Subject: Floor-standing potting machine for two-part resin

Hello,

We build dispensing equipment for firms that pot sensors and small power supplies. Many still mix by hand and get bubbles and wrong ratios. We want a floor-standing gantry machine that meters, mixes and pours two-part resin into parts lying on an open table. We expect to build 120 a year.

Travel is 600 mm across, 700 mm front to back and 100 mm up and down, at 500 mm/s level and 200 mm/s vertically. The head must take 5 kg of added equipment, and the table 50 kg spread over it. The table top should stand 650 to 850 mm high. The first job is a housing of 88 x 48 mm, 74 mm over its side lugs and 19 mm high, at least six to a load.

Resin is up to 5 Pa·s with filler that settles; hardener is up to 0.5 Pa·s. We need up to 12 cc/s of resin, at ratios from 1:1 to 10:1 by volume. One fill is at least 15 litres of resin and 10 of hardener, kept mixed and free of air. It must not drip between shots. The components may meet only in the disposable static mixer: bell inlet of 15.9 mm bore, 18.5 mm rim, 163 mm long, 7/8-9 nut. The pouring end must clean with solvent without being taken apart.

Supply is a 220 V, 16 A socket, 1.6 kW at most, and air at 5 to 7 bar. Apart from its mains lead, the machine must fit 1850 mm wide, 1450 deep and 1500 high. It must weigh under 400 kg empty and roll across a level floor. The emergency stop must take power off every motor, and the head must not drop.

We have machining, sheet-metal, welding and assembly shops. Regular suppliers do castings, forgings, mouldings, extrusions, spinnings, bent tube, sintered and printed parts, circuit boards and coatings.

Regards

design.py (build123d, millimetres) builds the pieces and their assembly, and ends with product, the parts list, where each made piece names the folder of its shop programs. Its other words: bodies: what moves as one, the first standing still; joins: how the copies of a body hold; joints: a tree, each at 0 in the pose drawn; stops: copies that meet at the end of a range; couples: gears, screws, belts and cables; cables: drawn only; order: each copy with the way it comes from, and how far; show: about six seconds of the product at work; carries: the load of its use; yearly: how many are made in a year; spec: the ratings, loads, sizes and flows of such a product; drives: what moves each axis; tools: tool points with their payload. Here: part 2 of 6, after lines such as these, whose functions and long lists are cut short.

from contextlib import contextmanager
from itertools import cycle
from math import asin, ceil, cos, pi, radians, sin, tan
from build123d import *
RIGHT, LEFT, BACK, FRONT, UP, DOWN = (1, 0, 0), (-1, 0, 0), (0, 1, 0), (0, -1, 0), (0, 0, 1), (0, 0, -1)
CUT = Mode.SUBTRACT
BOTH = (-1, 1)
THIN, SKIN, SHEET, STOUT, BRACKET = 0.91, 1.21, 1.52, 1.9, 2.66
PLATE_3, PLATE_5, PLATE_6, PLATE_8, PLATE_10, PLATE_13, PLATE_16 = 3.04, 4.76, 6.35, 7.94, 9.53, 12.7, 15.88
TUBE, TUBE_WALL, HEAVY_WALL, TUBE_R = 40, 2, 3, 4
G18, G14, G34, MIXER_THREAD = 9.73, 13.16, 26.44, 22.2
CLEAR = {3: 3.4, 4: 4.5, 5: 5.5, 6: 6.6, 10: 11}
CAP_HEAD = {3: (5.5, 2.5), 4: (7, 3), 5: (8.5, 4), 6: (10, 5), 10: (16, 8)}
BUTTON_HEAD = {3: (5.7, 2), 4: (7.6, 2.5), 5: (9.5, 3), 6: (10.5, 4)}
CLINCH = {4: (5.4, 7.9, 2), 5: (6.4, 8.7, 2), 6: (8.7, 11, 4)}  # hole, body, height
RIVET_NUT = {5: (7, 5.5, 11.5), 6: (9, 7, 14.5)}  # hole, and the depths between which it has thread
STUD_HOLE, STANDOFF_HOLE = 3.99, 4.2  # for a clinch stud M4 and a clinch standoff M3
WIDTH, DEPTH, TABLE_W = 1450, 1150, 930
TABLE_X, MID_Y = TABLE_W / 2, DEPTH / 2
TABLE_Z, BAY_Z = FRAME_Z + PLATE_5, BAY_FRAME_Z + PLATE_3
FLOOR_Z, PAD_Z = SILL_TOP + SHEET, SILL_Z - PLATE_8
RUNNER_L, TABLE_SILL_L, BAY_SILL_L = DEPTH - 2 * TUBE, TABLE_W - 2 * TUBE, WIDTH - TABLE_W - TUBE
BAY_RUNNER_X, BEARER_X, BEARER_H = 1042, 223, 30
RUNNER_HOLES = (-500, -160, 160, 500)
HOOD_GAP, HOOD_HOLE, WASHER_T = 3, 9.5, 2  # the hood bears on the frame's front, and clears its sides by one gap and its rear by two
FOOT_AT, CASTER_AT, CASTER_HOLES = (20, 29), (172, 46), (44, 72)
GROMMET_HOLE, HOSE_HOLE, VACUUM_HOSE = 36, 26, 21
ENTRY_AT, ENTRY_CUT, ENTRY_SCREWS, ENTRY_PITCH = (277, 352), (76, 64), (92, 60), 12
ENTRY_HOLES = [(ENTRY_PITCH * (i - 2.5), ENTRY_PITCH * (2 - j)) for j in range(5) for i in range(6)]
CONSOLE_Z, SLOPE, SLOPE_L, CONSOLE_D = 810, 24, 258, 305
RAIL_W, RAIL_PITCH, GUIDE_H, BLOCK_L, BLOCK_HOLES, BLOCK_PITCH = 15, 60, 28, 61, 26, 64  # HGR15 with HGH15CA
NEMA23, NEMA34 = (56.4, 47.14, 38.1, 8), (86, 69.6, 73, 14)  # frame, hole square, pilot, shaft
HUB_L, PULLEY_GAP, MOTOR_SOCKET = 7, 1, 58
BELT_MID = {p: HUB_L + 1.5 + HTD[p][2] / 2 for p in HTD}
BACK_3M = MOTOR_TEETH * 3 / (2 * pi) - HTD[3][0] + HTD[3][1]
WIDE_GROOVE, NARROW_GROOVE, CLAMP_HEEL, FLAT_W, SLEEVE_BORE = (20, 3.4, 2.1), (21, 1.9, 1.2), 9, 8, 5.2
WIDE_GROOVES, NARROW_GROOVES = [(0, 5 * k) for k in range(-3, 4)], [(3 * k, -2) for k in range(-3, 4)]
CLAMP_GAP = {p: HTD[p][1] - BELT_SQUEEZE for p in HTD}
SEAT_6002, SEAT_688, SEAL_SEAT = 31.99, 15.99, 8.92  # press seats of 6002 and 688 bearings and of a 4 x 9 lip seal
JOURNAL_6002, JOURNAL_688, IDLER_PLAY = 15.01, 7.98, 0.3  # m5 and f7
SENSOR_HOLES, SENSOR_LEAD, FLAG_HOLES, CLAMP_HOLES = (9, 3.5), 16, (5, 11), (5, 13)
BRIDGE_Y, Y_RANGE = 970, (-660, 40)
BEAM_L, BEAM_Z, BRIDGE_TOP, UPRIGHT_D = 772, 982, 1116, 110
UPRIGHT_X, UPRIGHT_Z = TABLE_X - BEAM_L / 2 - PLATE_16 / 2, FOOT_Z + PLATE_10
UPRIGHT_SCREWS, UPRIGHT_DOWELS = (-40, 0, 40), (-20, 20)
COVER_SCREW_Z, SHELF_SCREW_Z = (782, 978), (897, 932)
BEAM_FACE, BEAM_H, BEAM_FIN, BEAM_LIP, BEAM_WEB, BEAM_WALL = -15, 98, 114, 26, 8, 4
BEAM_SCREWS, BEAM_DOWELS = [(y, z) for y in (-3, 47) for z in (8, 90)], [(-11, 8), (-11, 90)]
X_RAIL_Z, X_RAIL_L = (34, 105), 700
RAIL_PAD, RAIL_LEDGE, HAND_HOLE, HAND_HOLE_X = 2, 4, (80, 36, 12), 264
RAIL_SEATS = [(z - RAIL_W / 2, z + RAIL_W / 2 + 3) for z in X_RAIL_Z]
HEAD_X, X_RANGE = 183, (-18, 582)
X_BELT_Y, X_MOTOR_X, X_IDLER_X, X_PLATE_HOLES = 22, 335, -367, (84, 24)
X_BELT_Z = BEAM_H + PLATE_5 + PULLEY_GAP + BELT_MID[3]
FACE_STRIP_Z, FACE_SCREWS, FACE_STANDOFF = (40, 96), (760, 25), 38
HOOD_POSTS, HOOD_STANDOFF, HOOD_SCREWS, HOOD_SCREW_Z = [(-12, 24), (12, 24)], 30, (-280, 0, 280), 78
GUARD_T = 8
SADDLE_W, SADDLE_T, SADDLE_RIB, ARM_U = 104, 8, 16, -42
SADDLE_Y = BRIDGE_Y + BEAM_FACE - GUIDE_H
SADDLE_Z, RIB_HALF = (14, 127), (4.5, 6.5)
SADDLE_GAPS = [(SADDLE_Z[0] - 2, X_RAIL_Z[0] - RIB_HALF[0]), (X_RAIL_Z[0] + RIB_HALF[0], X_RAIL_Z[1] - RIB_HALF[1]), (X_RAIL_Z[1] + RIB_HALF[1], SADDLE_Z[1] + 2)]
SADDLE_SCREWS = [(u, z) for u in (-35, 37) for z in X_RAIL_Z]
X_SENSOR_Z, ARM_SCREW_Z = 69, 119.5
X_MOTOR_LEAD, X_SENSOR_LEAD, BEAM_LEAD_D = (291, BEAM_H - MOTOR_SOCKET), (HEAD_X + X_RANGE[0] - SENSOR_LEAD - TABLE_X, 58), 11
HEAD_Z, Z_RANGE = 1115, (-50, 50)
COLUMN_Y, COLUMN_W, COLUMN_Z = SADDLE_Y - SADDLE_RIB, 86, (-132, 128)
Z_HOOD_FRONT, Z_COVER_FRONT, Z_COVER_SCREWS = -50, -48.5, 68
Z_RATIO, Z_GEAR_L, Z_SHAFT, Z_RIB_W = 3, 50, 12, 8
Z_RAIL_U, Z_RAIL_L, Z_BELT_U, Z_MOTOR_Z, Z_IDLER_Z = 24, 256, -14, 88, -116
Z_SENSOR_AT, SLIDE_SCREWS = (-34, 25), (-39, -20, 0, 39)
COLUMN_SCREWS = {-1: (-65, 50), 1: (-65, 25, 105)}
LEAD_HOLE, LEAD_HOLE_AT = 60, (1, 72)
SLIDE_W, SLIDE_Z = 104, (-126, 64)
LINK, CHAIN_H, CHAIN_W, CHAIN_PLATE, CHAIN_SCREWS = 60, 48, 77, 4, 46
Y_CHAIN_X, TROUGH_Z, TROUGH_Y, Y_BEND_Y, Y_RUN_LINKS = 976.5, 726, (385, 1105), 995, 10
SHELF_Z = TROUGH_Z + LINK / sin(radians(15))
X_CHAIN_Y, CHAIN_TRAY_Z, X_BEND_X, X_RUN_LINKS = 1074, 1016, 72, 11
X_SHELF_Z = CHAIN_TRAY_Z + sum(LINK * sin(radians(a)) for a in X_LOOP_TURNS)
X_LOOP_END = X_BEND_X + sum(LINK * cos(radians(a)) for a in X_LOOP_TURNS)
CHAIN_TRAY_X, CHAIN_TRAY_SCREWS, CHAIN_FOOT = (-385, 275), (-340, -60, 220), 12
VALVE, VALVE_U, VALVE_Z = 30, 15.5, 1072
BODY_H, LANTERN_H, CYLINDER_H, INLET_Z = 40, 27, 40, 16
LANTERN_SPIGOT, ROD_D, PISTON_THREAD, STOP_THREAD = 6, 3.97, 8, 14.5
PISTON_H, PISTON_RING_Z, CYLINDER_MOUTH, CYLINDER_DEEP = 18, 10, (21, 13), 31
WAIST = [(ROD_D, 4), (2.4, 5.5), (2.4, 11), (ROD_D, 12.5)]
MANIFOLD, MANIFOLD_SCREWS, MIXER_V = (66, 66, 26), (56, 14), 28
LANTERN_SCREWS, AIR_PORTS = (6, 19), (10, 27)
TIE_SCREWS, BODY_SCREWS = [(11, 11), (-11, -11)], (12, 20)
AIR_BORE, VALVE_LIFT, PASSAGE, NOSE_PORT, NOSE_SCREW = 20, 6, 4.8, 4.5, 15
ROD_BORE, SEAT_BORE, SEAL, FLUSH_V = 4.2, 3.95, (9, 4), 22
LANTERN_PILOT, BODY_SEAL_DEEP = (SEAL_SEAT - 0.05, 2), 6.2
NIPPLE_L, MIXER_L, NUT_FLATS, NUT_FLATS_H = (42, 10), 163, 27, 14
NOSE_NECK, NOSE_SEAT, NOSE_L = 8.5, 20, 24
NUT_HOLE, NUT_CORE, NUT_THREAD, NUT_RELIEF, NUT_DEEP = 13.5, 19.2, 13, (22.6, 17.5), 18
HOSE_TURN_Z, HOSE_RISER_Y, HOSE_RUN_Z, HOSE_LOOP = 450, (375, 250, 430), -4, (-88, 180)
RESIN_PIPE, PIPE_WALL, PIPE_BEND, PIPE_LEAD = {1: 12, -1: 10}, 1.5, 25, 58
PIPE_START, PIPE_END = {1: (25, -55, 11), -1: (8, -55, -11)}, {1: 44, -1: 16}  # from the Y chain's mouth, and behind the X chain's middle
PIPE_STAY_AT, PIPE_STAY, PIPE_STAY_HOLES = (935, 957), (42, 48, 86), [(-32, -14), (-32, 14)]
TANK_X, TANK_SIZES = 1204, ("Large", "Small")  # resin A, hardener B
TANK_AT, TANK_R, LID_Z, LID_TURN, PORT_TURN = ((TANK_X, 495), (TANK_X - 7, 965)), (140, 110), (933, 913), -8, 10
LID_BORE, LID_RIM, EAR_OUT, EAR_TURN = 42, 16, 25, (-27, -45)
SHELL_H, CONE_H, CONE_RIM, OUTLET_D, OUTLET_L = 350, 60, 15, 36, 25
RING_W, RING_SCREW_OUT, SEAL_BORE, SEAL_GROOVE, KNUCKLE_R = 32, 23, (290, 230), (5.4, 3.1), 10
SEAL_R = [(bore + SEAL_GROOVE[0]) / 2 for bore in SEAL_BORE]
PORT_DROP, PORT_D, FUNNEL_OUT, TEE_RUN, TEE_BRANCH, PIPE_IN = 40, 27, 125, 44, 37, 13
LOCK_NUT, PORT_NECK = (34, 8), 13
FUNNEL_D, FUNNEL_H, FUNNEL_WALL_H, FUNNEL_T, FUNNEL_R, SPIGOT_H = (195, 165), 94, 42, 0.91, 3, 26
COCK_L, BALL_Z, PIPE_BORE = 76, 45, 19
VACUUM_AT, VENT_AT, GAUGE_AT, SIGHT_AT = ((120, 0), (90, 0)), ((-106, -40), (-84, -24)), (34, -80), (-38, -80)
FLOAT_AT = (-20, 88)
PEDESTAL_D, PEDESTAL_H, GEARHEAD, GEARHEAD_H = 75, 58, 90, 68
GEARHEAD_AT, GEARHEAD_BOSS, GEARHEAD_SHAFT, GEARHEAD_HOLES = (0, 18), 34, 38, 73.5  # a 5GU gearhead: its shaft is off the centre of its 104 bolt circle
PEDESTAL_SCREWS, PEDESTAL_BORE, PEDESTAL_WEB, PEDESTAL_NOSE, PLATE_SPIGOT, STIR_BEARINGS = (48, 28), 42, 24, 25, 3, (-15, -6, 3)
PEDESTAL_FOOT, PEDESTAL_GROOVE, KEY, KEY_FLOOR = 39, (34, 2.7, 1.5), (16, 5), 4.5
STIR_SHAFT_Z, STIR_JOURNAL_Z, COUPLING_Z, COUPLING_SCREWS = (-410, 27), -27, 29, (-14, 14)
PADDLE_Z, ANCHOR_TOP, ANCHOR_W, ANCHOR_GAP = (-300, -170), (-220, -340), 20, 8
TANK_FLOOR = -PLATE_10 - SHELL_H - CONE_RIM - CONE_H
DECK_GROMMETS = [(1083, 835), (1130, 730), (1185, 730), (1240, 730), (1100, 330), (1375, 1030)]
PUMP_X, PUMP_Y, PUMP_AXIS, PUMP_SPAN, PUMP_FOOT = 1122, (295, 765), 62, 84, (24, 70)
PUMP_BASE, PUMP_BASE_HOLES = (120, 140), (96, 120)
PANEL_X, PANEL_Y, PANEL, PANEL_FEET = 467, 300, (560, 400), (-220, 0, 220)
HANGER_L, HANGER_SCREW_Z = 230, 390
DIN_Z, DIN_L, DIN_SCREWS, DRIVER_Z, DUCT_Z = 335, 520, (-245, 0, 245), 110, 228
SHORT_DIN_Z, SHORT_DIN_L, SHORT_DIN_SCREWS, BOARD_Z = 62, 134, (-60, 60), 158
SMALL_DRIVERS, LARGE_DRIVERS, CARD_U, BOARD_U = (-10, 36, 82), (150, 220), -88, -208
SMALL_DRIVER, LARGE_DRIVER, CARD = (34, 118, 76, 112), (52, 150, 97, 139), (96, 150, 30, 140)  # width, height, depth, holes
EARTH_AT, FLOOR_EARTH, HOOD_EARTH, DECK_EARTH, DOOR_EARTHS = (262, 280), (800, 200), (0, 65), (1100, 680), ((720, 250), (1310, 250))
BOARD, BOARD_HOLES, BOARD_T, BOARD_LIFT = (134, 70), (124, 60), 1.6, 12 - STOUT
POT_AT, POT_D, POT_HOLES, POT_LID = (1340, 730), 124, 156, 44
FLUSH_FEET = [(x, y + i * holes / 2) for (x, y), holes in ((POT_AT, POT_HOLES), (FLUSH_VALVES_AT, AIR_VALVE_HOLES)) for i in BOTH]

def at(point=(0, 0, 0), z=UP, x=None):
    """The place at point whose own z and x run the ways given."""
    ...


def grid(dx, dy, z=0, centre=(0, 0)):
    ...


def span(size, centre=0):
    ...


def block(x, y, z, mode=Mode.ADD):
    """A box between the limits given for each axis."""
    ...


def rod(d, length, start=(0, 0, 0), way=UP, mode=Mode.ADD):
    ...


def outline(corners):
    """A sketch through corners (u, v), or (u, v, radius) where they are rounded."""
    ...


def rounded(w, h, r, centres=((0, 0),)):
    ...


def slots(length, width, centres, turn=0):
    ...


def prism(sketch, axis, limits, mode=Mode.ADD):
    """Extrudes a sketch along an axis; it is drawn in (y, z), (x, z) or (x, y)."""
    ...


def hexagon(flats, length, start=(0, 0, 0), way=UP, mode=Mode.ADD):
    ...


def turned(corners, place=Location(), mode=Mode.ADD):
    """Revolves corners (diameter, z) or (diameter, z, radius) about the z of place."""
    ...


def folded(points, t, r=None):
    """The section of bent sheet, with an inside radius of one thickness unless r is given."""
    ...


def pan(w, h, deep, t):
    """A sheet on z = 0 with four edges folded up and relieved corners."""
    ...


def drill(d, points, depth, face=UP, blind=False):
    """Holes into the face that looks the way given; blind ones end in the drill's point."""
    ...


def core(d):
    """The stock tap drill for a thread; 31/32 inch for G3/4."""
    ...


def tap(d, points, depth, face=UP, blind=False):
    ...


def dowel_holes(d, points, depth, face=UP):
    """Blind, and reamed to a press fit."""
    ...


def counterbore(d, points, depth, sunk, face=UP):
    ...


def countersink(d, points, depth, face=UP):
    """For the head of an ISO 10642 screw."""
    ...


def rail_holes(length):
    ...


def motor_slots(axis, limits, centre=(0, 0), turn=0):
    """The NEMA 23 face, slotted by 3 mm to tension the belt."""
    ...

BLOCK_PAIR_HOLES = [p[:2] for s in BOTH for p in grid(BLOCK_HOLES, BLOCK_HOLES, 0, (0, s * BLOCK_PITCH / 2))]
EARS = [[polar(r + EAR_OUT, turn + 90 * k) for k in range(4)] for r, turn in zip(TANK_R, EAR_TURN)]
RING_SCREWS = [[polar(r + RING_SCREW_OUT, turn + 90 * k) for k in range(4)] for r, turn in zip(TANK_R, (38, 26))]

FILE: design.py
# ================================================================ Bridge and X axis

def make_upright():
    edge = UPRIGHT_D / 2 - SKIN
    with BuildPart() as upright:
        block(span(PLATE_16), (-edge, edge), (0, BRIDGE_TOP - UPRIGHT_Z))
        tap(6, [(0, y, 0) for y in UPRIGHT_SCREWS], 15, DOWN, blind=True)
        dowel_holes(5, [(0, y, 0) for y in UPRIGHT_DOWELS], 10, DOWN)
        drill(4.02, [(PLATE_16 / 2, y, BEAM_Z + z - UPRIGHT_Z) for y, z in BEAM_DOWELS], PLATE_16, RIGHT)
        drill(CLEAR[6], [(PLATE_16 / 2, y, BEAM_Z + z - UPRIGHT_Z) for y, z in BEAM_SCREWS], PLATE_16, RIGHT)
        tap(4, [(PLATE_16 / 2, SADDLE_Y - BRIDGE_Y - 2, BEAM_Z + sum(FACE_STRIP_Z) / 2 - UPRIGHT_Z)], PLATE_16, RIGHT)
        for s in BOTH:
            tap(3, [(0, s * edge, z - UPRIGHT_Z) for z in COVER_SCREW_Z], 6, (0, s, 0), blind=True)
        tap(5, [(0, edge, z - UPRIGHT_Z) for z in SHELF_SCREW_Z], 10, BACK, blind=True)
    return upright.part


def upright_cover(side):
    """A channel over the upright's outer face and the heads of the beam's screws."""
    inner, outer, y = -side * PLATE_16 / 2, side * (PLATE_16 / 2 + 4.7), side * UPRIGHT_D / 2
    with BuildPart() as cover:
        prism(folded([(inner, -y), (outer, -y), (outer, y), (inner, y)], SKIN), "z", (1, BRIDGE_TOP - UPRIGHT_Z))
        drill(CLEAR[3], [(0, UPRIGHT_D / 2, z - UPRIGHT_Z) for z in COVER_SCREW_Z], UPRIGHT_D, BACK)
        if side > 0:
            drill(CLEAR[5], [(0, UPRIGHT_D / 2, z - UPRIGHT_Z) for z in SHELF_SCREW_Z], SKIN, BACK)
    return cover.part


def make_left_upright_cover():
    return upright_cover(-1)


def make_right_upright_cover():
    return upright_cover(1)


def beam_section():
    """Corners of the extrusion, with a pad for each rail, and of its hollow, which has a screw boss in each corner and a rib for the idler."""
    (front, rear), rib = span(UPRIGHT_D), span(12, X_BELT_Y)
    y0, y1, z0, z1, boss = BEAM_FACE + BEAM_WEB, rear - BEAM_WALL, BEAM_WALL, BEAM_H - BEAM_WALL, 10
    pad, top, (low, high) = BEAM_FACE - RAIL_PAD, X_RAIL_Z[0] + RAIL_W / 2 + 1, (seat[0] - RAIL_LEDGE for seat in RAIL_SEATS)
    pads = [(pad, BEAM_FIN), (pad, high), (BEAM_FACE, high), (BEAM_FACE, top), (pad, top), (pad, low), (BEAM_FACE, low)]
    outer = [(front, 0, 1), (rear, 0, 1), (rear, BEAM_H, 1), (y0, BEAM_H, 0.5), (y0, BEAM_FIN, 0.5), *[(*p, 0.5) for p in pads],
             (BEAM_FACE, z0, 2), (front + 3, z0, 2), (front + 3, BEAM_LIP, 1), (front, BEAM_LIP, 1)]
    hollow = [(y0 + boss, z0, 1), (y1 - boss, z0, 1), (y1 - boss, z0 + boss, 4), (y1, z0 + boss, 1), (y1, z1 - boss, 1), (y1 - boss, z1 - boss, 4),
              (y1 - boss, z1, 1), (rib[1], z1, 1), (rib[1], z1 - 4, 2), (rib[0], z1 - 4, 2), (rib[0], z1, 1),
              (y0 + boss, z1, 1), (y0 + boss, z1 - boss, 4), (y0, z1 - boss, 1), (y0, z0 + boss, 1), (y0 + boss, z0 + boss, 4)]
    return outer, hollow


MOTOR_WINDOW = (64, 57.6, 5, 16)  # length, width, corner radius and depth


def make_beam():
    outer, hollow = beam_section()
    with BuildPart() as beam:
        prism(outline(outer), "x", span(BEAM_L))
        prism(outline(hollow), "x", span(BEAM_L), CUT)
        for seat in RAIL_SEATS:  # milled in one set-up; each leaves a ledge for its rail to lie on
            block(span(BEAM_L), (BEAM_FACE - RAIL_PAD, BEAM_FACE), seat, CUT)
        prism(rounded(*HAND_HOLE, [(HAND_HOLE_X, X_BELT_Y)]), "z", (0, BEAM_WALL), CUT)  # under the motor's socket
        prism(rounded(*MOTOR_WINDOW[:3], [(X_MOTOR_X, X_BELT_Y)]), "z", (BEAM_H - MOTOR_WINDOW[3], BEAM_H), CUT)
        for s in BOTH:
            tap(6, [(s * BEAM_L / 2, y, z) for y, z in BEAM_SCREWS], 11, (s, 0, 0), blind=True)
            dowel_holes(4, [(s * BEAM_L / 2, y, z) for y, z in BEAM_DOWELS], 9, (s, 0, 0))
        tap(4, [(x, BEAM_FACE, z) for x in rail_holes(X_RAIL_L) for z in X_RAIL_Z], BEAM_WEB, FRONT)
        tap(3, [(x, BEAM_FACE, z) for x, z, _ in grid(*FACE_SCREWS, 0, (0, sum(FACE_STRIP_Z) / 2))], BEAM_WEB, FRONT)
        tap(3, [(HEAD_X + X_RANGE[0] - SENSOR_HOLES[0] - TABLE_X, BEAM_FACE, X_SENSOR_Z + s * SENSOR_HOLES[1]) for s in BOTH], BEAM_WEB, FRONT)
        tap(4, grid(*X_PLATE_HOLES, BEAM_H, (X_MOTOR_X, X_BELT_Y)), BEAM_WALL)
        tap(5, [(X_IDLER_X, X_BELT_Y, BEAM_H)], 2 * BEAM_WALL)
        tap(4, [(x, UPRIGHT_D / 2, HOOD_SCREW_Z) for x in HOOD_SCREWS], BEAM_WALL, BACK)
        tap(4, [(x, UPRIGHT_D / 2, CHAIN_TRAY_Z - BEAM_Z - 14) for x in CHAIN_TRAY_SCREWS], BEAM_WALL, BACK)
        for d, (x, z) in ((HOSE_HOLE, X_MOTOR_LEAD), (BEAM_LEAD_D, X_SENSOR_LEAD)):  # the motor's plug passes the larger
            drill(d, [(x, UPRIGHT_D / 2, z)], BEAM_WALL, BACK)
        drill(CLEAR[5], [(X_SENSOR_LEAD[0], BEAM_FACE, X_SENSOR_Z)], BEAM_WEB, FRONT)
    return beam.part


def make_beam_face_strip():
    with BuildPart() as strip:
        prism(rounded(BEAM_L - 1, FACE_STRIP_Z[1] - FACE_STRIP_Z[0], 1), "z", (0, STOUT))
        drill(CLEAR[3], grid(*FACE_SCREWS, STOUT), STOUT)
    return strip.part


def make_beam_hood():
    top, rear = BEAM_H + PLATE_5 + HOOD_STANDOFF + SKIN, UPRIGHT_D / 2 + SKIN
    with BuildPart() as hood:
        prism(folded([(rear, HOOD_SCREW_Z - 8), (rear, top), (-UPRIGHT_D / 2, top)], SKIN), "x", span(BEAM_L - 1))
        drill(CLEAR[4], [(x, rear, HOOD_SCREW_Z) for x in HOOD_SCREWS], SKIN, BACK)
        drill(CLEAR[4], [(X_MOTOR_X + x, X_BELT_Y + y, top) for x, y in HOOD_POSTS], SKIN)
    return hood.part


def make_belt_guard():
    """The black band under the hood: it leaves the belt arm a slot of under 11 mm, too narrow for a finger."""
    with BuildPart() as guard:
        block(span(BEAM_L - 1), (BEAM_FACE, BEAM_FACE + 12), (-GUARD_T, 0))
    return guard.part


def make_x_motor_plate():
    with BuildPart() as plate:
        prism(outline([(-49, -28.4, 3), (49, -28.4, 3), (49, 32, 3), (-49, 32, 3)]), "z", (0, PLATE_5))
        motor_slots("z", (0, PLATE_5))
        drill(CLEAR[4], grid(*X_PLATE_HOLES, PLATE_5), PLATE_5)
        tap(4, [(*p, PLATE_5) for p in HOOD_POSTS], PLATE_5)
    return plate.part


X_BLOCK_HOLES = [p[:2] for z in X_RAIL_Z for p in grid(BLOCK_HOLES, BLOCK_HOLES, 0, (0, z))]


def make_x_saddle():
    """Runs behind the face strip; its two ribs reach out above and below it."""
    with BuildPart() as saddle:
        block(span(SADDLE_W), (-SADDLE_RIB, 0), SADDLE_Z)
        for gap in SADDLE_GAPS:
            block(span(SADDLE_W), (-SADDLE_RIB, -SADDLE_T), gap, CUT)
        counterbore(4, [(u, -SADDLE_T, z) for u, z in X_BLOCK_HOLES], SADDLE_T, 4, FRONT)
        counterbore(3, [(u, -SADDLE_T, ARM_SCREW_Z) for u in span(9, ARM_U)], SADDLE_T, 3.5, FRONT)
        tap(4, [(u, -SADDLE_RIB, z) for u, z in SADDLE_SCREWS], SADDLE_RIB, FRONT)
        tap(3, [(s * FLAG_HOLES[0], 0, X_SENSOR_Z - FLAG_HOLES[1]) for s in BOTH], SADDLE_T, BACK)
    return saddle.part


ARM_L, ARM_LUG = BRIDGE_Y + X_BELT_Y - BACK_3M - SADDLE_Y, 12
ARM_Z = (X_BELT_Z - 18 - ARM_SCREW_Z, BEAM_FIN + 1.5 - ARM_SCREW_Z, 4)


def make_belt_arm():
    low, under, top = ARM_Z
    with BuildPart() as arm:
        prism(outline([(0, top), (0, under), (ARM_L - ARM_LUG, under), (ARM_L - ARM_LUG, low), (ARM_L, low), (ARM_L, top)]), "x", span(20))
        tap(3, [(u, 0, 0) for u in span(9)], 9, FRONT, blind=True)
        tap(3, [(s * CLAMP_HOLES[0], ARM_L, X_BELT_Z - CLAMP_HOLES[1] - ARM_SCREW_Z) for s in BOTH], 7, BACK, blind=True)
    return arm.part


def make_narrow_belt_clamp():
    """Stands on its heel; the grooves take the teeth of an HTD 3M belt."""
    with BuildPart() as clamp:
        block(span(22), (-8, 18), (0, PLATE_6))
        block(span(22), (-8, CLAMP_HEEL), (0, CLAMP_GAP[3]), CUT)
        prism(slots(*NARROW_GROOVE[:2], NARROW_GROOVES, 90), "z", (0, CLAMP_GAP[3] + NARROW_GROOVE[2]), CUT)
        drill(CLEAR[3], [(s * CLAMP_HOLES[0], CLAMP_HOLES[1], PLATE_6) for s in BOTH], PLATE_6)
    return clamp.part


CHAIN_TRAY_NUTS = [(X_BEND_X + X_RUN_LINKS * LINK - CHAIN_FOOT - TABLE_X, y) for y in span(CHAIN_SCREWS, X_CHAIN_Y - BRIDGE_Y - UPRIGHT_D / 2)]


def make_chain_tray():
    with BuildPart() as tray:
        prism(folded([(96, 0), (0, 0), (0, -24)], STOUT), "x", CHAIN_TRAY_X)
        drill(CLEAR[4], [(x, STOUT, -14) for x in CHAIN_TRAY_SCREWS], STOUT, BACK)
        drill(CLINCH[4][0], [(*p, 0) for p in CHAIN_TRAY_NUTS], STOUT)
    return tray.part


def make_chain_shelf():
    """Carries the Y chain's moving end, from the right upright's rear edge."""
    chain, end = Y_CHAIN_X - (TABLE_W - UPRIGHT_X), Y_BEND_Y - LINK - BRIDGE_Y - UPRIGHT_D / 2
    front, edge = end - 10, chain + 36
    stay_x, stay_y = PIPE_STAY_AT[0] - (TABLE_W - UPRIGHT_X), PIPE_STAY_AT[1] - BRIDGE_Y - UPRIGHT_D / 2
    with BuildPart() as shelf:
        prism(folded([(54, 0), (0, 0), (0, -72)], PLATE_6, 9), "x", (-20, 12))
        prism(outline([(12, 18), (19, 18, 3), (19, front, 4), (edge, front, 4), (edge, front + 60, 4), (62, front + 60, 8), (62, 54, 8), (12, 54)]), "z", (-PLATE_6, 0))
        drill(CLEAR[5], [(0, PLATE_6, z - SHELF_Z) for z in SHELF_SCREW_Z], PLATE_6, BACK)
        tap(4, [(x, end + CHAIN_FOOT, 0) for x in span(CHAIN_SCREWS, chain)], PLATE_6)
        tap(5, [(stay_x + x, stay_y + y, 0) for x, y in PIPE_STAY_HOLES], PLATE_6)
    return shelf.part


def make_pipe_stay():
    """Stands on the chain shelf; a return pipe is welded along each side of its top."""
    foot, width, height = PIPE_STAY
    with BuildPart() as stay:
        prism(folded([(-foot, 0), (0, 0), (0, height)], PLATE_3, 4), "y", span(width))
        drill(CLEAR[5], [(*p, PLATE_3) for p in PIPE_STAY_HOLES], PLATE_3)
    return stay.part


def pipe_corners(s):
    """A return pipe's line: on from the Y chain, across to the stay, back past the upright, and toward the X chain."""
    start = Vector(Y_CHAIN_X, Y_BEND_Y - LINK, SHELF_Z + CHAIN_H / 2) + Vector(PIPE_START[s])
    leg, front = PIPE_STAY_AT[0] - PLATE_3 / 2 + s * (PLATE_3 + RESIN_PIPE[s]) / 2, start.Y - PIPE_LEAD
    rear, z = X_CHAIN_Y + PIPE_END[s], CHAIN_TRAY_Z + CHAIN_H / 2 + HOSE_RUN_Z
    return [start, Vector(start.X, front, start.Z), Vector(leg, front, z), Vector(leg, rear, z), Vector(leg - PIPE_LEAD, rear, z)]


def return_pipe(s):
    corners = pipe_corners(s)
    with BuildPart() as pipe:
        with BuildLine() as path:
            FilletPolyline(*[corner - corners[0] for corner in corners], radius=PIPE_BEND)
        with BuildSketch(Plane.XZ):
            Circle(RESIN_PIPE[s] / 2)
            Circle(RESIN_PIPE[s] / 2 - PIPE_WALL, mode=CUT)
        sweep(path=path.wire())
    return pipe.part


def make_large_return_pipe():
    return return_pipe(1)


def make_small_return_pipe():
    return return_pipe(-1)


# ================================================================ Z axis

def make_z_base():
    with BuildPart() as base:
        block(span(COLUMN_W), (-PLATE_10, 0), COLUMN_Z)
        motor_slots("y", (-PLATE_10, 0), (Z_BELT_U, Z_MOTOR_Z), 90)
        tap(4, [(Z_RAIL_U, -PLATE_10, z) for z in rail_holes(Z_RAIL_L)], PLATE_10, FRONT)
        tap(5, [(Z_BELT_U, -PLATE_10, Z_IDLER_Z)], PLATE_10, FRONT)
        tap(3, [(Z_SENSOR_AT[0] + s * SENSOR_HOLES[1], -PLATE_10, Z_SENSOR_AT[1] + SENSOR_HOLES[0]) for s in BOTH], PLATE_10, FRONT)
        drill(CLEAR[4], [(Z_SENSOR_AT[0], -PLATE_10, Z_SENSOR_AT[1] + SENSOR_LEAD)], PLATE_10, FRONT)
        counterbore(4, [(u, -PLATE_10, BEAM_Z + z - HEAD_Z) for u, z in SADDLE_SCREWS], PLATE_10, 4.5, FRONT)
        for s, heights in COLUMN_SCREWS.items():
            tap(4, [(s * COLUMN_W / 2, -PLATE_10 / 2, z) for z in heights], 8, (s, 0, 0), blind=True)
        for z, face in zip(COLUMN_Z, (DOWN, UP)):
            tap(3, [(u, -PLATE_10 / 2, z) for u in span(Z_COVER_SCREWS)], 6, face, blind=True)
    return base.part


def make_z_cover():
    """The column's black front. It shuts in belt and pulleys; its slots, for the saddle's rib and the flag, are too narrow for a finger."""
    low, high, stroke = COLUMN_Z[0] - SKIN, COLUMN_Z[1] + SKIN, Z_RANGE[1] - Z_RANGE[0]
    with BuildPart() as cover:
        prism(folded([(0, high), (Z_COVER_FRONT, high), (Z_COVER_FRONT, low), (0, low)], SKIN), "x", span(COLUMN_W - 1))
        for w, h, centre in ((Z_RIB_W + 1.5, Z_SADDLE_L + 4, (Z_RAIL_U, 0)), (3.5, 24, (Z_SENSOR_AT[0], Z_SENSOR_AT[1] - Z_RANGE[1]))):
            prism(rounded(w, h + stroke, 1, [centre]), "y", (Z_COVER_FRONT, Z_COVER_FRONT + SKIN), CUT)
        drill(CLEAR[3], [(u, -PLATE_10 / 2, high) for u in span(Z_COVER_SCREWS)], high - low)
    return cover.part


def make_z_hood():
    side, front, top = COLUMN_W / 2 + SKIN, Z_HOOD_FRONT, 133
    with BuildPart() as hood:
        prism(folded([(-side, 0), (-side, front), (side, front), (side, 0)], SKIN), "z", (COLUMN_Z[0] + 1, top - 2 * SKIN))
        prism(folded([(-2, top), (front, top), (front, 105)], SKIN), "x", span(COLUMN_W - 2 * SKIN))
        block(span(2 * side), (front, front + 4), (COLUMN_Z[0], 105), CUT)
        for s, heights in COLUMN_SCREWS.items():
            drill(CLEAR[4], [(s * side, -PLATE_10 / 2, z) for z in heights], SKIN, (s, 0, 0))
    return hood.part


def make_chain_bracket():
    """Carries the X chain's moving end over the Z motor."""
    side, top, chain = COLUMN_W / 2 + SKIN + PLATE_5, X_SHELF_Z - HEAD_Z, X_CHAIN_Y - COLUMN_Y
    rear = chain + CHAIN_W / 2
    with BuildPart() as bracket:
        prism(folded([(side, 10), (side, top), (-38, top)], PLATE_5), "y", (4, rear))
        prism(outline([(-13, 10, 3), (4, 10), (4, top - 16), (-13, top - 16, 3)]), "x", (side - PLATE_5, side))
        prism(outline([(50, 10), (rear, 10), (rear, top - 30)]), "x", (side - PLATE_5, side), CUT)
        drill(LEAD_HOLE, [(*LEAD_HOLE_AT, top)], PLATE_5)
        drill(CLEAR[4], [(side, -PLATE_10 / 2, z) for z in COLUMN_SCREWS[1][1:]], PLATE_5, RIGHT)
        tap(4, [(X_LOOP_END - CHAIN_FOOT - HEAD_X, y, top) for y in span(CHAIN_SCREWS, chain)], PLATE_5)
    return bracket.part


Z_BELT_V = GUIDE_H - PULLEY_GAP - BELT_MID[3]
Z_SADDLE_L, Z_SEAT_W, Z_LUG = 102, 36, (24, Z_BELT_V + 8)


def make_z_saddle():
    """Runs behind the cover; its rib reaches through to the slide plate."""
    belt = Z_BELT_U + BACK_3M
    with BuildPart() as saddle:
        block((belt, Z_RAIL_U + Z_SEAT_W / 2), (-SADDLE_T, 0), span(Z_SADDLE_L))
        block(span(Z_RIB_W, Z_RAIL_U), (-SADDLE_RIB, 0), span(Z_SADDLE_L))
        block((belt, Z_RAIL_U - Z_SEAT_W / 2), (0, Z_LUG[1]), span(Z_LUG[0]))
        counterbore(4, [(Z_RAIL_U + u, -SADDLE_T, z) for u, z in BLOCK_PAIR_HOLES], SADDLE_T, 4, FRONT)
        tap(4, [(Z_RAIL_U, -SADDLE_RIB, z) for z in SLIDE_SCREWS], 11, FRONT, blind=True)
        tap(3, [(belt, Z_BELT_V - CLAMP_HOLES[1], s * CLAMP_HOLES[0]) for s in BOTH], 6.5, LEFT, blind=True)
    return saddle.part


MANIFOLD_HOLES = [p[:2] for p in grid(*MANIFOLD_SCREWS, 0, (0, -MANIFOLD[2] / 2))]
BODY_HOLES = {s: [(s * (VALVE_U + k * BODY_SCREWS[0] / 2), k * BODY_SCREWS[1] / 2) for k in BOTH] for s in BOTH}
LANTERN_HOLES = [(s * VALVE_U + k * LANTERN_SCREWS[0], BODY_H + LANTERN_SCREWS[1]) for s in BOTH for k in BOTH]


def make_slide_plate():
    spare = [(u, -50) for u in span(MANIFOLD_SCREWS[0])]
    with BuildPart() as plate:
        prism(rounded(SLIDE_W, SLIDE_Z[1] - SLIDE_Z[0], 2, [(0, sum(SLIDE_Z) / 2)]), "y", (0, PLATE_13))
        counterbore(4, [(Z_RAIL_U, 0, z) for z in SLIDE_SCREWS], PLATE_13, 5.5, FRONT)
        tap(4, [(u, 0, VALVE_Z - HEAD_Z + z) for u, z in MANIFOLD_HOLES + LANTERN_HOLES + spare], PLATE_13, FRONT)
        tap(3, [(Z_SENSOR_AT[0] + FLAG_HOLES[1], PLATE_13, Z_SENSOR_AT[1] - Z_RANGE[1] + s * FLAG_HOLES[0]) for s in BOTH], 6, BACK, blind=True)
    return plate.part

# ================================================================ Twin suck-back valve

def make_manifold():
    """Leads A and B apart from each other, from the valves back and in to the nose; the flush enters each passage behind its valve."""
    w, d, h = MANIFOLD
    rear = d - VALVE / 2
    with BuildPart() as manifold:
        block(span(w), (-VALVE / 2, rear), (-h, 0))
        counterbore(4, [(u, -VALVE / 2, z) for u, z in MANIFOLD_HOLES], d, 4, FRONT)
        for s in BOTH:
            counterbore(4, [(*p, -h) for p in BODY_HOLES[s]], h, 4.5, DOWN)
            drill(6.5, [(s * VALVE_U, 0, 0)], h / 2 + 3, blind=True)
            drill(core(6), [(s * VALVE_U, rear, -h / 2)], rear + 3, BACK, blind=True)
            drill(PASSAGE, [(s * w / 2, MIXER_V, -h / 2)], w / 2 - NOSE_PORT, (s, 0, 0), blind=True)
            drill(4.9, [(s * NOSE_PORT, MIXER_V, -h)], h / 2 + 3, DOWN, blind=True)
            drill(7.4, [(s * NOSE_PORT, MIXER_V, -h)], 0.8, DOWN)
            tap(6, [(s * VALVE_U, rear, -h / 2)], 8, BACK, blind=True)
            tap(6, [(s * w / 2, MIXER_V, -h / 2)], 8, (s, 0, 0), blind=True)
            tap(6, [(s * VALVE_U, FLUSH_V, 0)], 9, blind=True)
            tap(3, [(0, MIXER_V + s * NOSE_SCREW, -h)], 7, DOWN, blind=True)
    return manifold.part


def make_valve_body():
    with BuildPart() as body:
        prism(rounded(VALVE, VALVE, 1.5), "z", (0, BODY_H))
        drill(ROD_BORE, [(0, 0, BODY_H)], BODY_H)
        for d, depth in ((7.5, 28), (SEAL_SEAT, 4), (15.5, 1.15)):  # resin chamber, and recesses for the seat and the O-ring
            drill(d, [(0, 0, 0)], depth, DOWN)
        drill(SEAL_SEAT, [(0, 0, BODY_H)], BODY_SEAL_DEEP)
        drill(5.5, [(VALVE / 2, 0, INLET_Z)], VALVE / 2, RIGHT)
        tap(G18, [(VALVE / 2, 0, INLET_Z)], 6.5, RIGHT, blind=True)
        tap(4, [(*p, BODY_H) for p in TIE_SCREWS], 10, blind=True)
        tap(4, grid(*BODY_SCREWS), 10, DOWN, blind=True)  # one diagonal for each side of the manifold
    return body.part


def make_valve_seat():
    """A solid PTFE bush that grips the rod's head over its whole length."""
    with BuildPart() as seat:
        turned([(SEAT_BORE, 0), (SEAL[0], 0), SEAL, (SEAT_BORE, SEAL[1])])
    return seat.part


def make_valve_lantern():
    """Its pilot enters the body's bore over the seal, and its spigot the cylinder, so that all that guides the rod is in line."""
    with BuildPart() as lantern:
        prism(rounded(VALVE, VALVE, 1.5), "z", (0, LANTERN_H))
        rod(*LANTERN_PILOT, way=DOWN)
        chamfer(lantern.edges().sort_by(Axis.Z)[0], 0.5)
        rod(CYLINDER_MOUTH[0] - 0.1, LANTERN_SPIGOT, (0, 0, LANTERN_H))
        drill(ROD_BORE, [(0, 0, LANTERN_H + LANTERN_SPIGOT)], LANTERN_SPIGOT + LANTERN_H + LANTERN_PILOT[1])
        drill(SEAL_SEAT, [(0, 0, LANTERN_H + LANTERN_SPIGOT)], 4)
        prism(slots(15.5, 5.5, [(0, 6)]), "y", (-VALVE / 2, 0), CUT)
        drill(CLEAR[4], [(*p, LANTERN_H) for p in TIE_SCREWS], LANTERN_H)
        drill(CLEAR[4], [(s * LANTERN_SCREWS[0], -VALVE / 2, LANTERN_SCREWS[1]) for s in BOTH], VALVE, FRONT)
    return lantern.part


def make_valve_cylinder():
    """The mouth is wider than the bore, so that the piston's ring passes the lower port untouched."""
    mouth, deep = CYLINDER_MOUTH
    with BuildPart() as cylinder:
        prism(rounded(VALVE, VALVE, 1.5), "z", (0, CYLINDER_H))
        turned([(0, 0), (mouth, 0), (mouth, deep), (AIR_BORE, deep + 0.5), (AIR_BORE, CYLINDER_DEEP), (0, CYLINDER_DEEP)], mode=CUT)
        drill(25, [(0, 0, 0)], 1.15, DOWN)
        tap(6, [(0, 0, CYLINDER_H)], CYLINDER_H - CYLINDER_DEEP)
        drill(8.4, [(0, 0, CYLINDER_H)], 0.8)  # for the O-ring under the lock nut
        tap(5, [(0, -VALVE / 2, z) for z in AIR_PORTS], 7, FRONT)
        drill(CLEAR[4], [(*p, CYLINDER_H) for p in TIE_SCREWS], CYLINDER_H)
    return cylinder.part


def make_valve_spacer():
    depth = MANIFOLD[1] - VALVE
    with BuildPart() as spacer:
        block(span(58), (0, depth), span(PLATE_16))
        drill(CLEAR[4], [(u, 0, 0) for u, _ in LANTERN_HOLES], depth, FRONT)
    return spacer.part


PISTON_Z, ROD_TIP = BODY_H + LANTERN_H + LANTERN_SPIGOT + VALVE_LIFT, -2


def make_valve_rod():
    """Down, its waist lets resin through the seat. Rising, its head shuts the seat and then draws resin back from the mixer."""
    with BuildPart() as part:
        turned([(0, ROD_TIP), (3, ROD_TIP), (ROD_D, ROD_TIP + 1), *WAIST, (ROD_D, PISTON_Z), (2.3, PISTON_Z), (2.3, PISTON_Z + 1.1),
                (3, PISTON_Z + 1.1), (3, PISTON_Z + 6.65), (2.3, PISTON_Z + 7), (0, PISTON_Z + 7)])
    return part.part


def make_piston():
    d, (low, high) = AIR_BORE - 0.1, span(2.5, PISTON_RING_Z)
    with BuildPart() as piston:
        turned([(0, 0), (12, 0), (12, 4), (d, 4), (d, low), (16.7, low), (16.7, high), (d, high), (d, 13.5), (d - 1, 14), (12, 14), (12, PISTON_H), (0, PISTON_H)])
        tap(3, [(0, 0, 0)], PISTON_THREAD, DOWN, blind=True)
    return piston.part


def make_stop_screw():
    """Ends the piston's rise, and so sets the suck-back between 12 and 50 cubic millimetres. Turned right in, it leaves the rod 1 mm in its seat."""
    neck = STOP_THREAD + 1.5
    with BuildPart() as screw:
        turned([(0, 0), (4.8, 0), (6, 0.6), (6, STOP_THREAD), (4.6, STOP_THREAD), (4.6, neck), (12, neck), (12, 39), (9, 41), (0, 41)])
    return screw.part


def make_nose():
    """Takes a bell-inlet mixer under a 7/8-9 nut."""
    with BuildPart() as nose:
        turned([(0, 0), (40, 0), (40, -4), (18, -4), (18, -NOSE_NECK), (MIXER_THREAD, -NOSE_NECK), (MIXER_THREAD, 1.5 - NOSE_SEAT),
                (19, -NOSE_SEAT), (15.8, -NOSE_SEAT), (15.8, 0.5 - NOSE_L), (15, -NOSE_L), (0, -NOSE_L)])
        drill(PASSAGE, [(s * NOSE_PORT, 0, 0) for s in BOTH], NOSE_L)
        countersink(3, [(0, s * NOSE_SCREW, -4) for s in BOTH], 4, DOWN)
    return nose.part


def make_mixer_nut():
    with BuildPart() as nut:
        turned([(MIXER_THREAD, 0), (30, 0), (30, -17), (24, -21), (NUT_HOLE, -21), (NUT_HOLE, -NUT_DEEP), (NUT_CORE, -NUT_DEEP),
                (NUT_CORE, -NUT_RELIEF[1]), (NUT_RELIEF[0], -NUT_RELIEF[1]), (NUT_RELIEF[0], -NUT_THREAD), (MIXER_THREAD, -NUT_THREAD)])
        with Locations((0, 0, -21)), PolarLocations(NUT_FLATS / 2, 6, 30):
            Box(5, 20, NUT_FLATS_H, align=(Align.MIN, Align.CENTER, Align.MIN), mode=CUT)
    return nut.part


# ================================================================ Tanks, TIG welded, for vacuum only; pipe threads are sealed with PTFE tape

def tank_shell(k):
    with BuildPart() as shell:
        rod(2 * TANK_R[k], SHELL_H, way=DOWN)
        drill(2 * (TANK_R[k] - STOUT), [(0, 0, 0)], SHELL_H)
        drill(PORT_D + 0.2, [(TANK_R[k], 0, PLATE_10 - PORT_DROP)], 10, RIGHT)
    return shell.part


def make_large_tank_shell():
    return tank_shell(0)


def make_small_tank_shell():
    return tank_shell(1)


def bottom_line(k):
    return [(14.1, 0), (30, 0), (TANK_R[k], CONE_H), (TANK_R[k], CONE_H + CONE_RIM)]


def tank_bottom(k):
    with BuildPart() as bottom:
        revolve(Plane.XZ * folded(bottom_line(k), STOUT, KNUCKLE_R), Axis.Z)
    return bottom.part


def make_large_tank_bottom():
    return tank_bottom(0)


def make_small_tank_bottom():
    return tank_bottom(1)


def make_tank_outlet():
    with BuildPart() as outlet:
        turned([(20, STOUT), (28, STOUT), (28, 0), (OUTLET_D, 0), (OUTLET_D, 1 - OUTLET_L), (OUTLET_D - 2, -OUTLET_L), (20, -OUTLET_L)])
        tap(G34, [(0, 0, -OUTLET_L)], 16, DOWN, blind=True)
    return outlet.part


PORT_L = FUNNEL_OUT - TEE_RUN + 4


def male_end(neck=0):
    """Corners of a G3/4 spigot that enters its fitting at z = 0, from its bore round to its relief under the neck."""
    return [(PIPE_BORE, -PIPE_IN), (24, -PIPE_IN), (G34, 1.2 - PIPE_IN), (G34, neck - 3), (23.6, neck - 3), (23.6, neck)]


def make_tank_port():
    with BuildPart() as port:
        turned([*male_end(PORT_NECK), (PORT_D, PORT_NECK), (PORT_D, PORT_L), (PIPE_BORE, PORT_L)])
    return port.part


def port_stay(k):
    """Stands on the tank's ring under the port, and keeps a hand's force on funnel or lever off the thin shell."""
    height = LID_Z[k] - PORT_DROP - BAY_Z - PLATE_5
    with BuildPart() as stay:
        prism(outline([(-28, -height), (28, -height), (22, -4, 3), (-22, -4, 3)]), "x", span(PLATE_3))
        drill(PORT_D, [(PLATE_3 / 2, 0, 0)], PLATE_3, RIGHT)
    return stay.part


def make_large_port_stay():
    return port_stay(0)


def make_small_port_stay():
    return port_stay(1)


def eared_disc(k):
    r = TANK_R[k] + LID_RIM
    with BuildSketch() as sketch:
        Circle(r)
        with Locations(*EARS[k]):
            Circle(15)
        fillet([v for v in sketch.vertices() if abs(Vector(v).length - r) < 0.01 and abs(v.Y) > 0.01], 10)
        with Locations(*EARS[k]):
            Circle(CLEAR[10] / 2, mode=CUT)
    return sketch.sketch


def flange_blank(k):
    with BuildPart() as blank:
        extrude(eared_disc(k), -PLATE_6)
        drill(2 * TANK_R[k] + 0.4, [(0, 0, 0)], PLATE_6)
    return blank.part


def tank_flange(k):
    """The lid's O-ring lies in the groove, round its inner wall."""
    with BuildPart() as flange:
        add(flange_blank(k))
        ring_groove(SEAL_R[k], *SEAL_GROOVE, 0, -1)
    return flange.part


def make_large_tank_flange():
    return tank_flange(0)


def make_small_tank_flange():
    return tank_flange(1)


def tank_ring(k):
    with BuildPart() as ring:
        rod(2 * (TANK_R[k] + RING_W), PLATE_5)
        drill(2 * TANK_R[k] + 0.4, [(0, 0, PLATE_5)], PLATE_5)
        drill(CLEAR[6], RING_SCREWS[k], PLATE_5, DOWN)
    return ring.part


def make_large_tank_ring():
    return tank_ring(0)


def make_small_tank_ring():
    return tank_ring(1)


def ring_groove(r, width, depth, z, way):
    inner, outer = span(2 * width, 2 * r)
    turned([(inner, z), (outer, z), (outer, z + way * depth), (inner, z + way * depth)], mode=CUT)


def lid_blank(k):
    with BuildPart() as blank:
        extrude(eared_disc(k), -PLATE_10)
        drill(LID_BORE, [(0, 0, 0)], PLATE_10)
    return blank.part


def tank_lid(k):
    """The pedestal's O-ring lies outside its four screws."""
    with BuildPart() as lid:
        add(lid_blank(k))
        ring_groove(*PEDESTAL_GROOVE, 0, -1)
        drill(CLEAR[6], grid(PEDESTAL_FOOT, PEDESTAL_FOOT), PLATE_10)
        tap(G34, [(*p, 0) for p in (VACUUM_AT[k], SIGHT_AT)], PLATE_10)
        tap(G14, [(*p, 0) for p in (GAUGE_AT, VENT_AT[k], FLOAT_AT)], PLATE_10)
    return lid.part


def make_large_tank_lid():
    return tank_lid(0)


def make_small_tank_lid():
    return tank_lid(1)


def make_pedestal():
    """Its nose holds a 15 x 26 lip seal and two 6002 bearings, and its bore centres the gearhead plate; the side holes reach the coupling's screws."""
    nose, end, (floor, _, top) = LID_BORE - 0.1, -PEDESTAL_NOSE, STIR_BEARINGS
    with BuildPart() as pedestal:
        turned([(27, end), (nose - 2, end), (nose, end + 1), (nose, 0), (PEDESTAL_D, 0), (PEDESTAL_D, PEDESTAL_H), (PEDESTAL_BORE + 1, PEDESTAL_H),
                (PEDESTAL_BORE, PEDESTAL_H - 0.5), (PEDESTAL_BORE, top), (SEAT_6002 + 1, top), (SEAT_6002, top - 0.5), (SEAT_6002, floor),
                (PEDESTAL_WEB, floor), (PEDESTAL_WEB, end + 7.5), (26, end + 7.5), (26, end + 0.5)])
        tap(6, grid(PEDESTAL_FOOT, PEDESTAL_FOOT), 13, DOWN, blind=True)
        tap(6, grid(*PEDESTAL_SCREWS, PEDESTAL_H), 13, blind=True)
        drill(8.5, [(PEDESTAL_D / 2, 0, COUPLING_Z + z) for z in COUPLING_SCREWS], PEDESTAL_D / 2, RIGHT)
    return pedestal.part


def make_gearhead_plate():
    """Spigot and pilot bore are cut in one set-up, and put the gearhead's shaft in line with the stirrer's."""
    with BuildPart() as plate:
        prism(rounded(GEARHEAD, GEARHEAD, 6, [GEARHEAD_AT]), "z", (0, PLATE_10))
        rod(PEDESTAL_BORE - 0.05, PLATE_SPIGOT, way=DOWN)
        drill(GEARHEAD_BOSS + 0.05, [(0, 0, PLATE_10)], PLATE_10 + PLATE_SPIGOT)
        countersink(6, grid(*PEDESTAL_SCREWS, PLATE_10), PLATE_10)
        tap(6, grid(GEARHEAD_HOLES, GEARHEAD_HOLES, PLATE_10, GEARHEAD_AT), PLATE_10)
    return plate.part


def make_stirrer_shaft():
    low, top = STIR_SHAFT_Z
    with BuildPart() as shaft:
        turned([(0, low), (16, low), (16, STIR_JOURNAL_Z - 2), (JOURNAL_6002, STIR_JOURNAL_Z), (JOURNAL_6002, top - 1.5), (13.5, top), (0, top)])
        prism(slots(*KEY, [(0, COUPLING_Z + COUPLING_SCREWS[0])], 90), "x", (KEY_FLOOR, 8), CUT)  # DIN 6885
    return shaft.part


def make_paddle():
    """Its root is welded along the shaft; the blade is pitched at 45 degrees to lift the filler."""
    with BuildPart() as paddle:
        prism(folded([(-PLATE_3 / 2, 30), (-PLATE_3 / 2, 0), (30 - PLATE_3 / 2, -30)], PLATE_3, 4), "x", (8, 64))
    return paddle.part


def anchor(k):
    """Sweeps the outlet, the whole cone and the foot of the wall, and passes round the floats."""
    floor, r, hub = TANK_FLOOR + STOUT + ANCHOR_GAP, TANK_R[k] - STOUT - ANCHOR_GAP, STIR_SHAFT_Z[0] + 25
    knee = floor + (r - 28) * CONE_H / (TANK_R[k] - 30)
    half = [(28, floor, 10), (r, knee, 10), (r, ANCHOR_TOP[k], 4), (r - ANCHOR_W, ANCHOR_TOP[k], 4), (r - ANCHOR_W, knee + 12, 6),
            (40, floor + 30, 10), (20, hub), (8, hub), (8, STIR_SHAFT_Z[0])]
    with BuildPart() as part:
        prism(outline(half + [(-c[0], *c[1:]) for c in half[::-1]]), "y", span(PLATE_5))
    return part.part


def make_large_anchor():
    return anchor(0)


def make_small_anchor():
    return anchor(1)


def funnel_line(d):
    return [(12.1, 0), (19, 0), (d / 2 - 10, FUNNEL_H - FUNNEL_WALL_H), (d / 2 - 8, FUNNEL_H), (d / 2, FUNNEL_H)]


def funnel(d):
    with BuildPart() as part:
        revolve(Plane.XZ * folded(funnel_line(d), FUNNEL_T, FUNNEL_R), Axis.Z)
    return part.part


def make_large_funnel():
    return funnel(FUNNEL_D[0])


def make_small_funnel():
    return funnel(FUNNEL_D[1])


def make_funnel_spigot():
    with BuildPart() as spigot:
        turned([*male_end(), (37, 0), (37, 14), (30, 20), (30, SPIGOT_H), (24, SPIGOT_H), (24, SPIGOT_H + 1), (PIPE_BORE, SPIGOT_H + 1)])
    return spigot.part


TANK_DECK_SCREWS = [(x, MID_Y + y) for x in (BAY_RUNNER_X, WIDTH - TUBE / 2) for y in RUNNER_HOLES[1:]]


def make_tank_deck():
    with BuildPart() as deck:
        block((BAY_RUNNER_X - TUBE / 2 + 0.5 - TANK_X, WIDTH + HOOD_GAP / 2 - TANK_X), (CONSOLE_D + 1.5, DEPTH + HOOD_GAP), (-PLATE_3, 0))
        for (x, y), r, ring in zip(TANK_AT, TANK_R, RING_SCREWS):
            drill(2 * r + 4, [(x - TANK_X, y, 0)], PLATE_3)
            drill(CLINCH[6][0], [(x - TANK_X + u, y + v, 0) for u, v, _ in ring], PLATE_3)
        drill(STUD_HOLE, [(DECK_EARTH[0] - TANK_X, DECK_EARTH[1], 0)], PLATE_3)
        drill(CLEAR[5], [(x - TANK_X, y, 0) for x, y in TANK_DECK_SCREWS], PLATE_3)
        drill(GROMMET_HOLE, [(x - TANK_X, y, 0) for x, y in DECK_GROMMETS], PLATE_3)
        drill(POT_D + 2, [(POT_AT[0] - TANK_X, POT_AT[1], 0)], PLATE_3)
        drill(CLINCH[5][0], [(x - TANK_X, y, 0) for x, y in FLUSH_FEET], PLATE_3)
    return deck.part


# ================================================================ Pump mounts and electrics

def make_drip_tray():
    """Its corners are filled with sealant, but are drawn open"""
    with BuildPart() as tray:
        pan(300, 200, 15, SKIN)
        drill(CLEAR[5], grid(*PUMP_BASE_HOLES, SKIN), SKIN)
    return tray.part


def make_pump_base():
    with BuildPart() as base:
        prism(rounded(*PUMP_BASE, 5), "z", (-PLATE_10, 0))
        drill(CLEAR[5], grid(*PUMP_BASE_HOLES), PLATE_10)
        tap(6, grid(PUMP_SPAN - 2 * PUMP_FOOT[0], PUMP_FOOT[1]), PLATE_10)
    return base.part


def make_pump_bracket():
    """Has the NEMA 34 hole square, which reducer and pump share."""
    with BuildPart() as bracket:
        prism(folded([(0, PUMP_AXIS + 45), (0, 0), (38, 0)], PLATE_5, 6), "y", span(90))
        drill(50.3, [(0, 0, PUMP_AXIS)], PLATE_5, LEFT)
        drill(CLEAR[5], [(0, y, z) for y, z, _ in grid(NEMA34[1], NEMA34[1], 0, (0, PUMP_AXIS))], PLATE_5, LEFT)
        drill(CLEAR[6], [(PUMP_FOOT[0], y, PLATE_5) for y in span(PUMP_FOOT[1])], PLATE_5)
    return bracket.part


PANEL_UNITS = [*[("Axis driver", u, SMALL_DRIVER) for u in SMALL_DRIVERS], *[("Pump driver", u, LARGE_DRIVER) for u in LARGE_DRIVERS],
               ("Motion card", CARD_U, CARD)]
UNIT_SCREWS = [(u, z) for _, u, size in PANEL_UNITS for z in span(size[3], DRIVER_Z)]
PANEL_NUTS = UNIT_SCREWS + [(u, z) for u in DIN_SCREWS for z in (DIN_Z, DUCT_Z)] + [(BOARD_U + u, SHORT_DIN_Z) for u in SHORT_DIN_SCREWS]
HANGER_SCREWS = [(x - PANEL_X, HANGER_SCREW_Z) for x in (BEARER_X, TABLE_W - BEARER_X)]
BOARD_CORNERS = [p[:2] for p in grid(*BOARD_HOLES, 0, (BOARD_U, BOARD_Z))]


def make_backplate():
    w, h = PANEL
    with BuildPart() as plate:
        prism(folded([(-w / 2, 50), (-w / 2, 0), (w / 2, 0), (w / 2, 50)], STOUT), "z", (2 * STOUT, h))
        prism(folded([(0, h), (0, 0), (50, 0)], STOUT), "x", span(w - 4 * STOUT))
        drill(CLEAR[5], [(u, 35, STOUT) for u in PANEL_FEET], STOUT)
        for d, points in ((CLINCH[4][0], PANEL_NUTS), (STANDOFF_HOLE, BOARD_CORNERS), (STUD_HOLE, [EARTH_AT]), (HOOD_HOLE, HANGER_SCREWS)):
            drill(d, [(u, 0, z) for u, z in points], STOUT, FRONT)
    return plate.part


def make_interface_board():
    with BuildPart() as board:
        block(span(BOARD[0]), span(BOARD[1]), (0, BOARD_T))
        drill(3.2, grid(*BOARD_HOLES, BOARD_T), BOARD_T)
    return board.part


# ================================================================ Standard parts

def shank(d, length):
    tip = min(0.12 * d, 0.6)
    return [(0, -length), (d - 2 * tip, -length), (d, tip - length)]


def make_cap_screw(d, length):
    head, key = CAP_HEAD[d]
    with BuildPart() as screw:
        turned([*shank(d, length), (d, 0), (head, 0), (head, 0.9 * d), (0.9 * head, d), (0, d)])
        hexagon(key, 0.55 * d, (0, 0, d), DOWN, CUT)
    return screw.part


def make_button_screw(d, length):
    head, key = BUTTON_HEAD[d]
    with BuildPart() as screw:
        turned([*shank(d, length), (d, 0), (head, 0), (0.95 * head, 0.2 * d), (0.5 * head, 0.55 * d), (0, 0.55 * d)])
        hexagon(key, 0.35 * d, (0, 0, 0.55 * d), DOWN, CUT)
    return screw.part


def make_flat_screw(d, length):
    with BuildPart() as screw:
        turned([*shank(d, length), (d, -0.62 * d), (2.24 * d, 0), (0, 0)])
        hexagon(BUTTON_HEAD[d][1], 0.44 * d, way=DOWN, mode=CUT)
    return screw.part


def make_set_screw(d, length):
    with BuildPart() as screw:
        turned([*shank(d, length), (d, 0), (0, 0)])
        hexagon(d / 2, 0.39 * length, way=DOWN, mode=CUT)
    return screw.part


def make_nut(d, flats, height):
    with BuildPart() as nut:
        hexagon(flats, height)
        drill(d, [(0, 0, height)], height)
    return nut.part


def make_clinch_nut(d):
    hole, body, height = CLINCH[d]
    with BuildPart() as nut:
        turned([(d, -0.9), (hole, -0.9), (hole, 0), (body, 0), (body, height), (d, height)])
    return nut.part


def make_clinch_stud(d, length):
    with BuildPart() as stud:
        turned([*shank(d, length), (d, 0), (0, 0)], at(z=DOWN))
    return stud.part


def make_rivet_nut(d):
    """Set flush; its thin head and the fold behind the wall are left out"""
    hole, plain, length = RIVET_NUT[d]
    with BuildPart() as nut:
        turned([(d + 0.6, 0), (hole, 0), (hole, 0.5 - length), (hole - 1, -length), (d, -length), (d, -plain), (d + 0.6, -plain)])
    return nut.part


def make_ring(bore, outside, width):
    """A washer, a seal, or one ring of a bearing."""
    with BuildPart() as ring:
        turned([(bore, 0), (outside, 0), (outside, width), (bore, width)])
    return ring.part


def make_o_ring(bore, cord):
    with BuildPart() as ring:
        Torus((bore + cord) / 2, cord / 2)
    return ring.part


def make_dowel(d, length):
    with BuildPart() as dowel:
        rod(d, length)
        chamfer(dowel.edges().filter_by(GeomType.CIRCLE), 0.5)
    return dowel.part


def make_key():
    with BuildPart() as key:
        prism(slots(*KEY, [(0, 0)], 90), "x", (0, KEY[1]))
    return key.part


def make_standoff(d, length, stud):
    with BuildPart() as standoff:
        hexagon(CAP_HEAD[d][0], length)
        rod(d, stud, way=DOWN)
        drill(d, [(0, 0, length)], 8)
    return standoff.part


def make_gland():
    with BuildPart() as gland:
        turned([(16, -8), (16, 0), (15.2, 0), (15.2, 5.5), (21.2, 5.5), (21.2, 19), (15.2, 25), (0, 25), (0, -8)])
        hexagon(19, 3.5)
        drill(9, [(0, 0, 25)], 33)
    return gland.part


def make_grommet(bore, hole, wall):
    with BuildPart() as grommet:
        turned([(bore, 2), (hole + 1.5, 2), (hole + 4, 0), (hole, 0), (hole, -wall), (hole + 1.5, -wall), (hole - 1, -wall - 2), (bore, -wall - 2)])
    return grommet.part


def make_entry_plate():
    """Each lead pierces a membrane that seals round it; these are drawn as holes"""
    with BuildPart() as plate:
        prism(rounded(106, 80, 6), "z", (0, 5))
        drill(8, [(*p, 5) for p in ENTRY_HOLES], 5)
        drill(CLEAR[4], grid(*ENTRY_SCREWS, 5), 5)
    return plate.part


def make_ledge_seal():
    with BuildPart() as seal:
        block(span(10), span(RUNNER_L), (0, PLATE_5 - SKIN))
    return seal.part


# ================================================================ Bought units: cabinet and console

def make_foot_pad():
    with BuildPart() as pad:
        turned([(0, 0), (72, 0, 2), (72, 10, 3), (34, 25, 4), (0, 25)])
    return pad.part


def make_foot_stem():
    with BuildPart() as stem:
        turned([(0, 25), (28, 25), (26, 30), (16, 30), (16, 110), (0, 110)])
        hexagon(21, 10, (0, 0, 30))
    return stem.part


def make_caster_plate():
    with BuildPart() as plate:
        prism(rounded(62, 90, 6), "z", (-2.5, 0))
        rod(48, 6, way=DOWN)
        drill(CLEAR[6], grid(*CASTER_HOLES), 2.5)
    return plate.part


WHEEL_D, WHEEL_TRAIL = 60, 26
AXLE_Z = WHEEL_D / 2 - PAD_Z


def make_caster_fork():
    with BuildPart() as fork:
        rod(52, 5, (0, 0, -6), DOWN)
        for s in BOTH:
            prism(outline([(-20, -9), (30, -9), (WHEEL_TRAIL + 13, AXLE_Z - 10, 8), (WHEEL_TRAIL - 10, AXLE_Z - 10, 8)]), "y", (s * 14, s * 16.5))
        rod(8, 42, (WHEEL_TRAIL, -21, AXLE_Z), BACK)
        hexagon(13, 5, (WHEEL_TRAIL, 16.5, AXLE_Z), BACK)
        prism(folded([(20, -11), (52, -11), (66, -24), (96, -22)], 2.5), "y", span(27))  # brake pedal
    return fork.part


def make_caster_hub():
    with BuildPart() as hub:
        turned([(8, -13.9), (16, -13.9), (20, -9), (38, -9), (44, -12), (44, 12), (38, 9), (20, 9), (16, 13.9), (8, 13.9)])
    return hub.part


def make_caster_tyre():
    with BuildPart() as tyre:
        turned([(44, -12), (WHEEL_D, -12, 5), (WHEEL_D, 12, 5), (44, 12)])
    return tyre.part
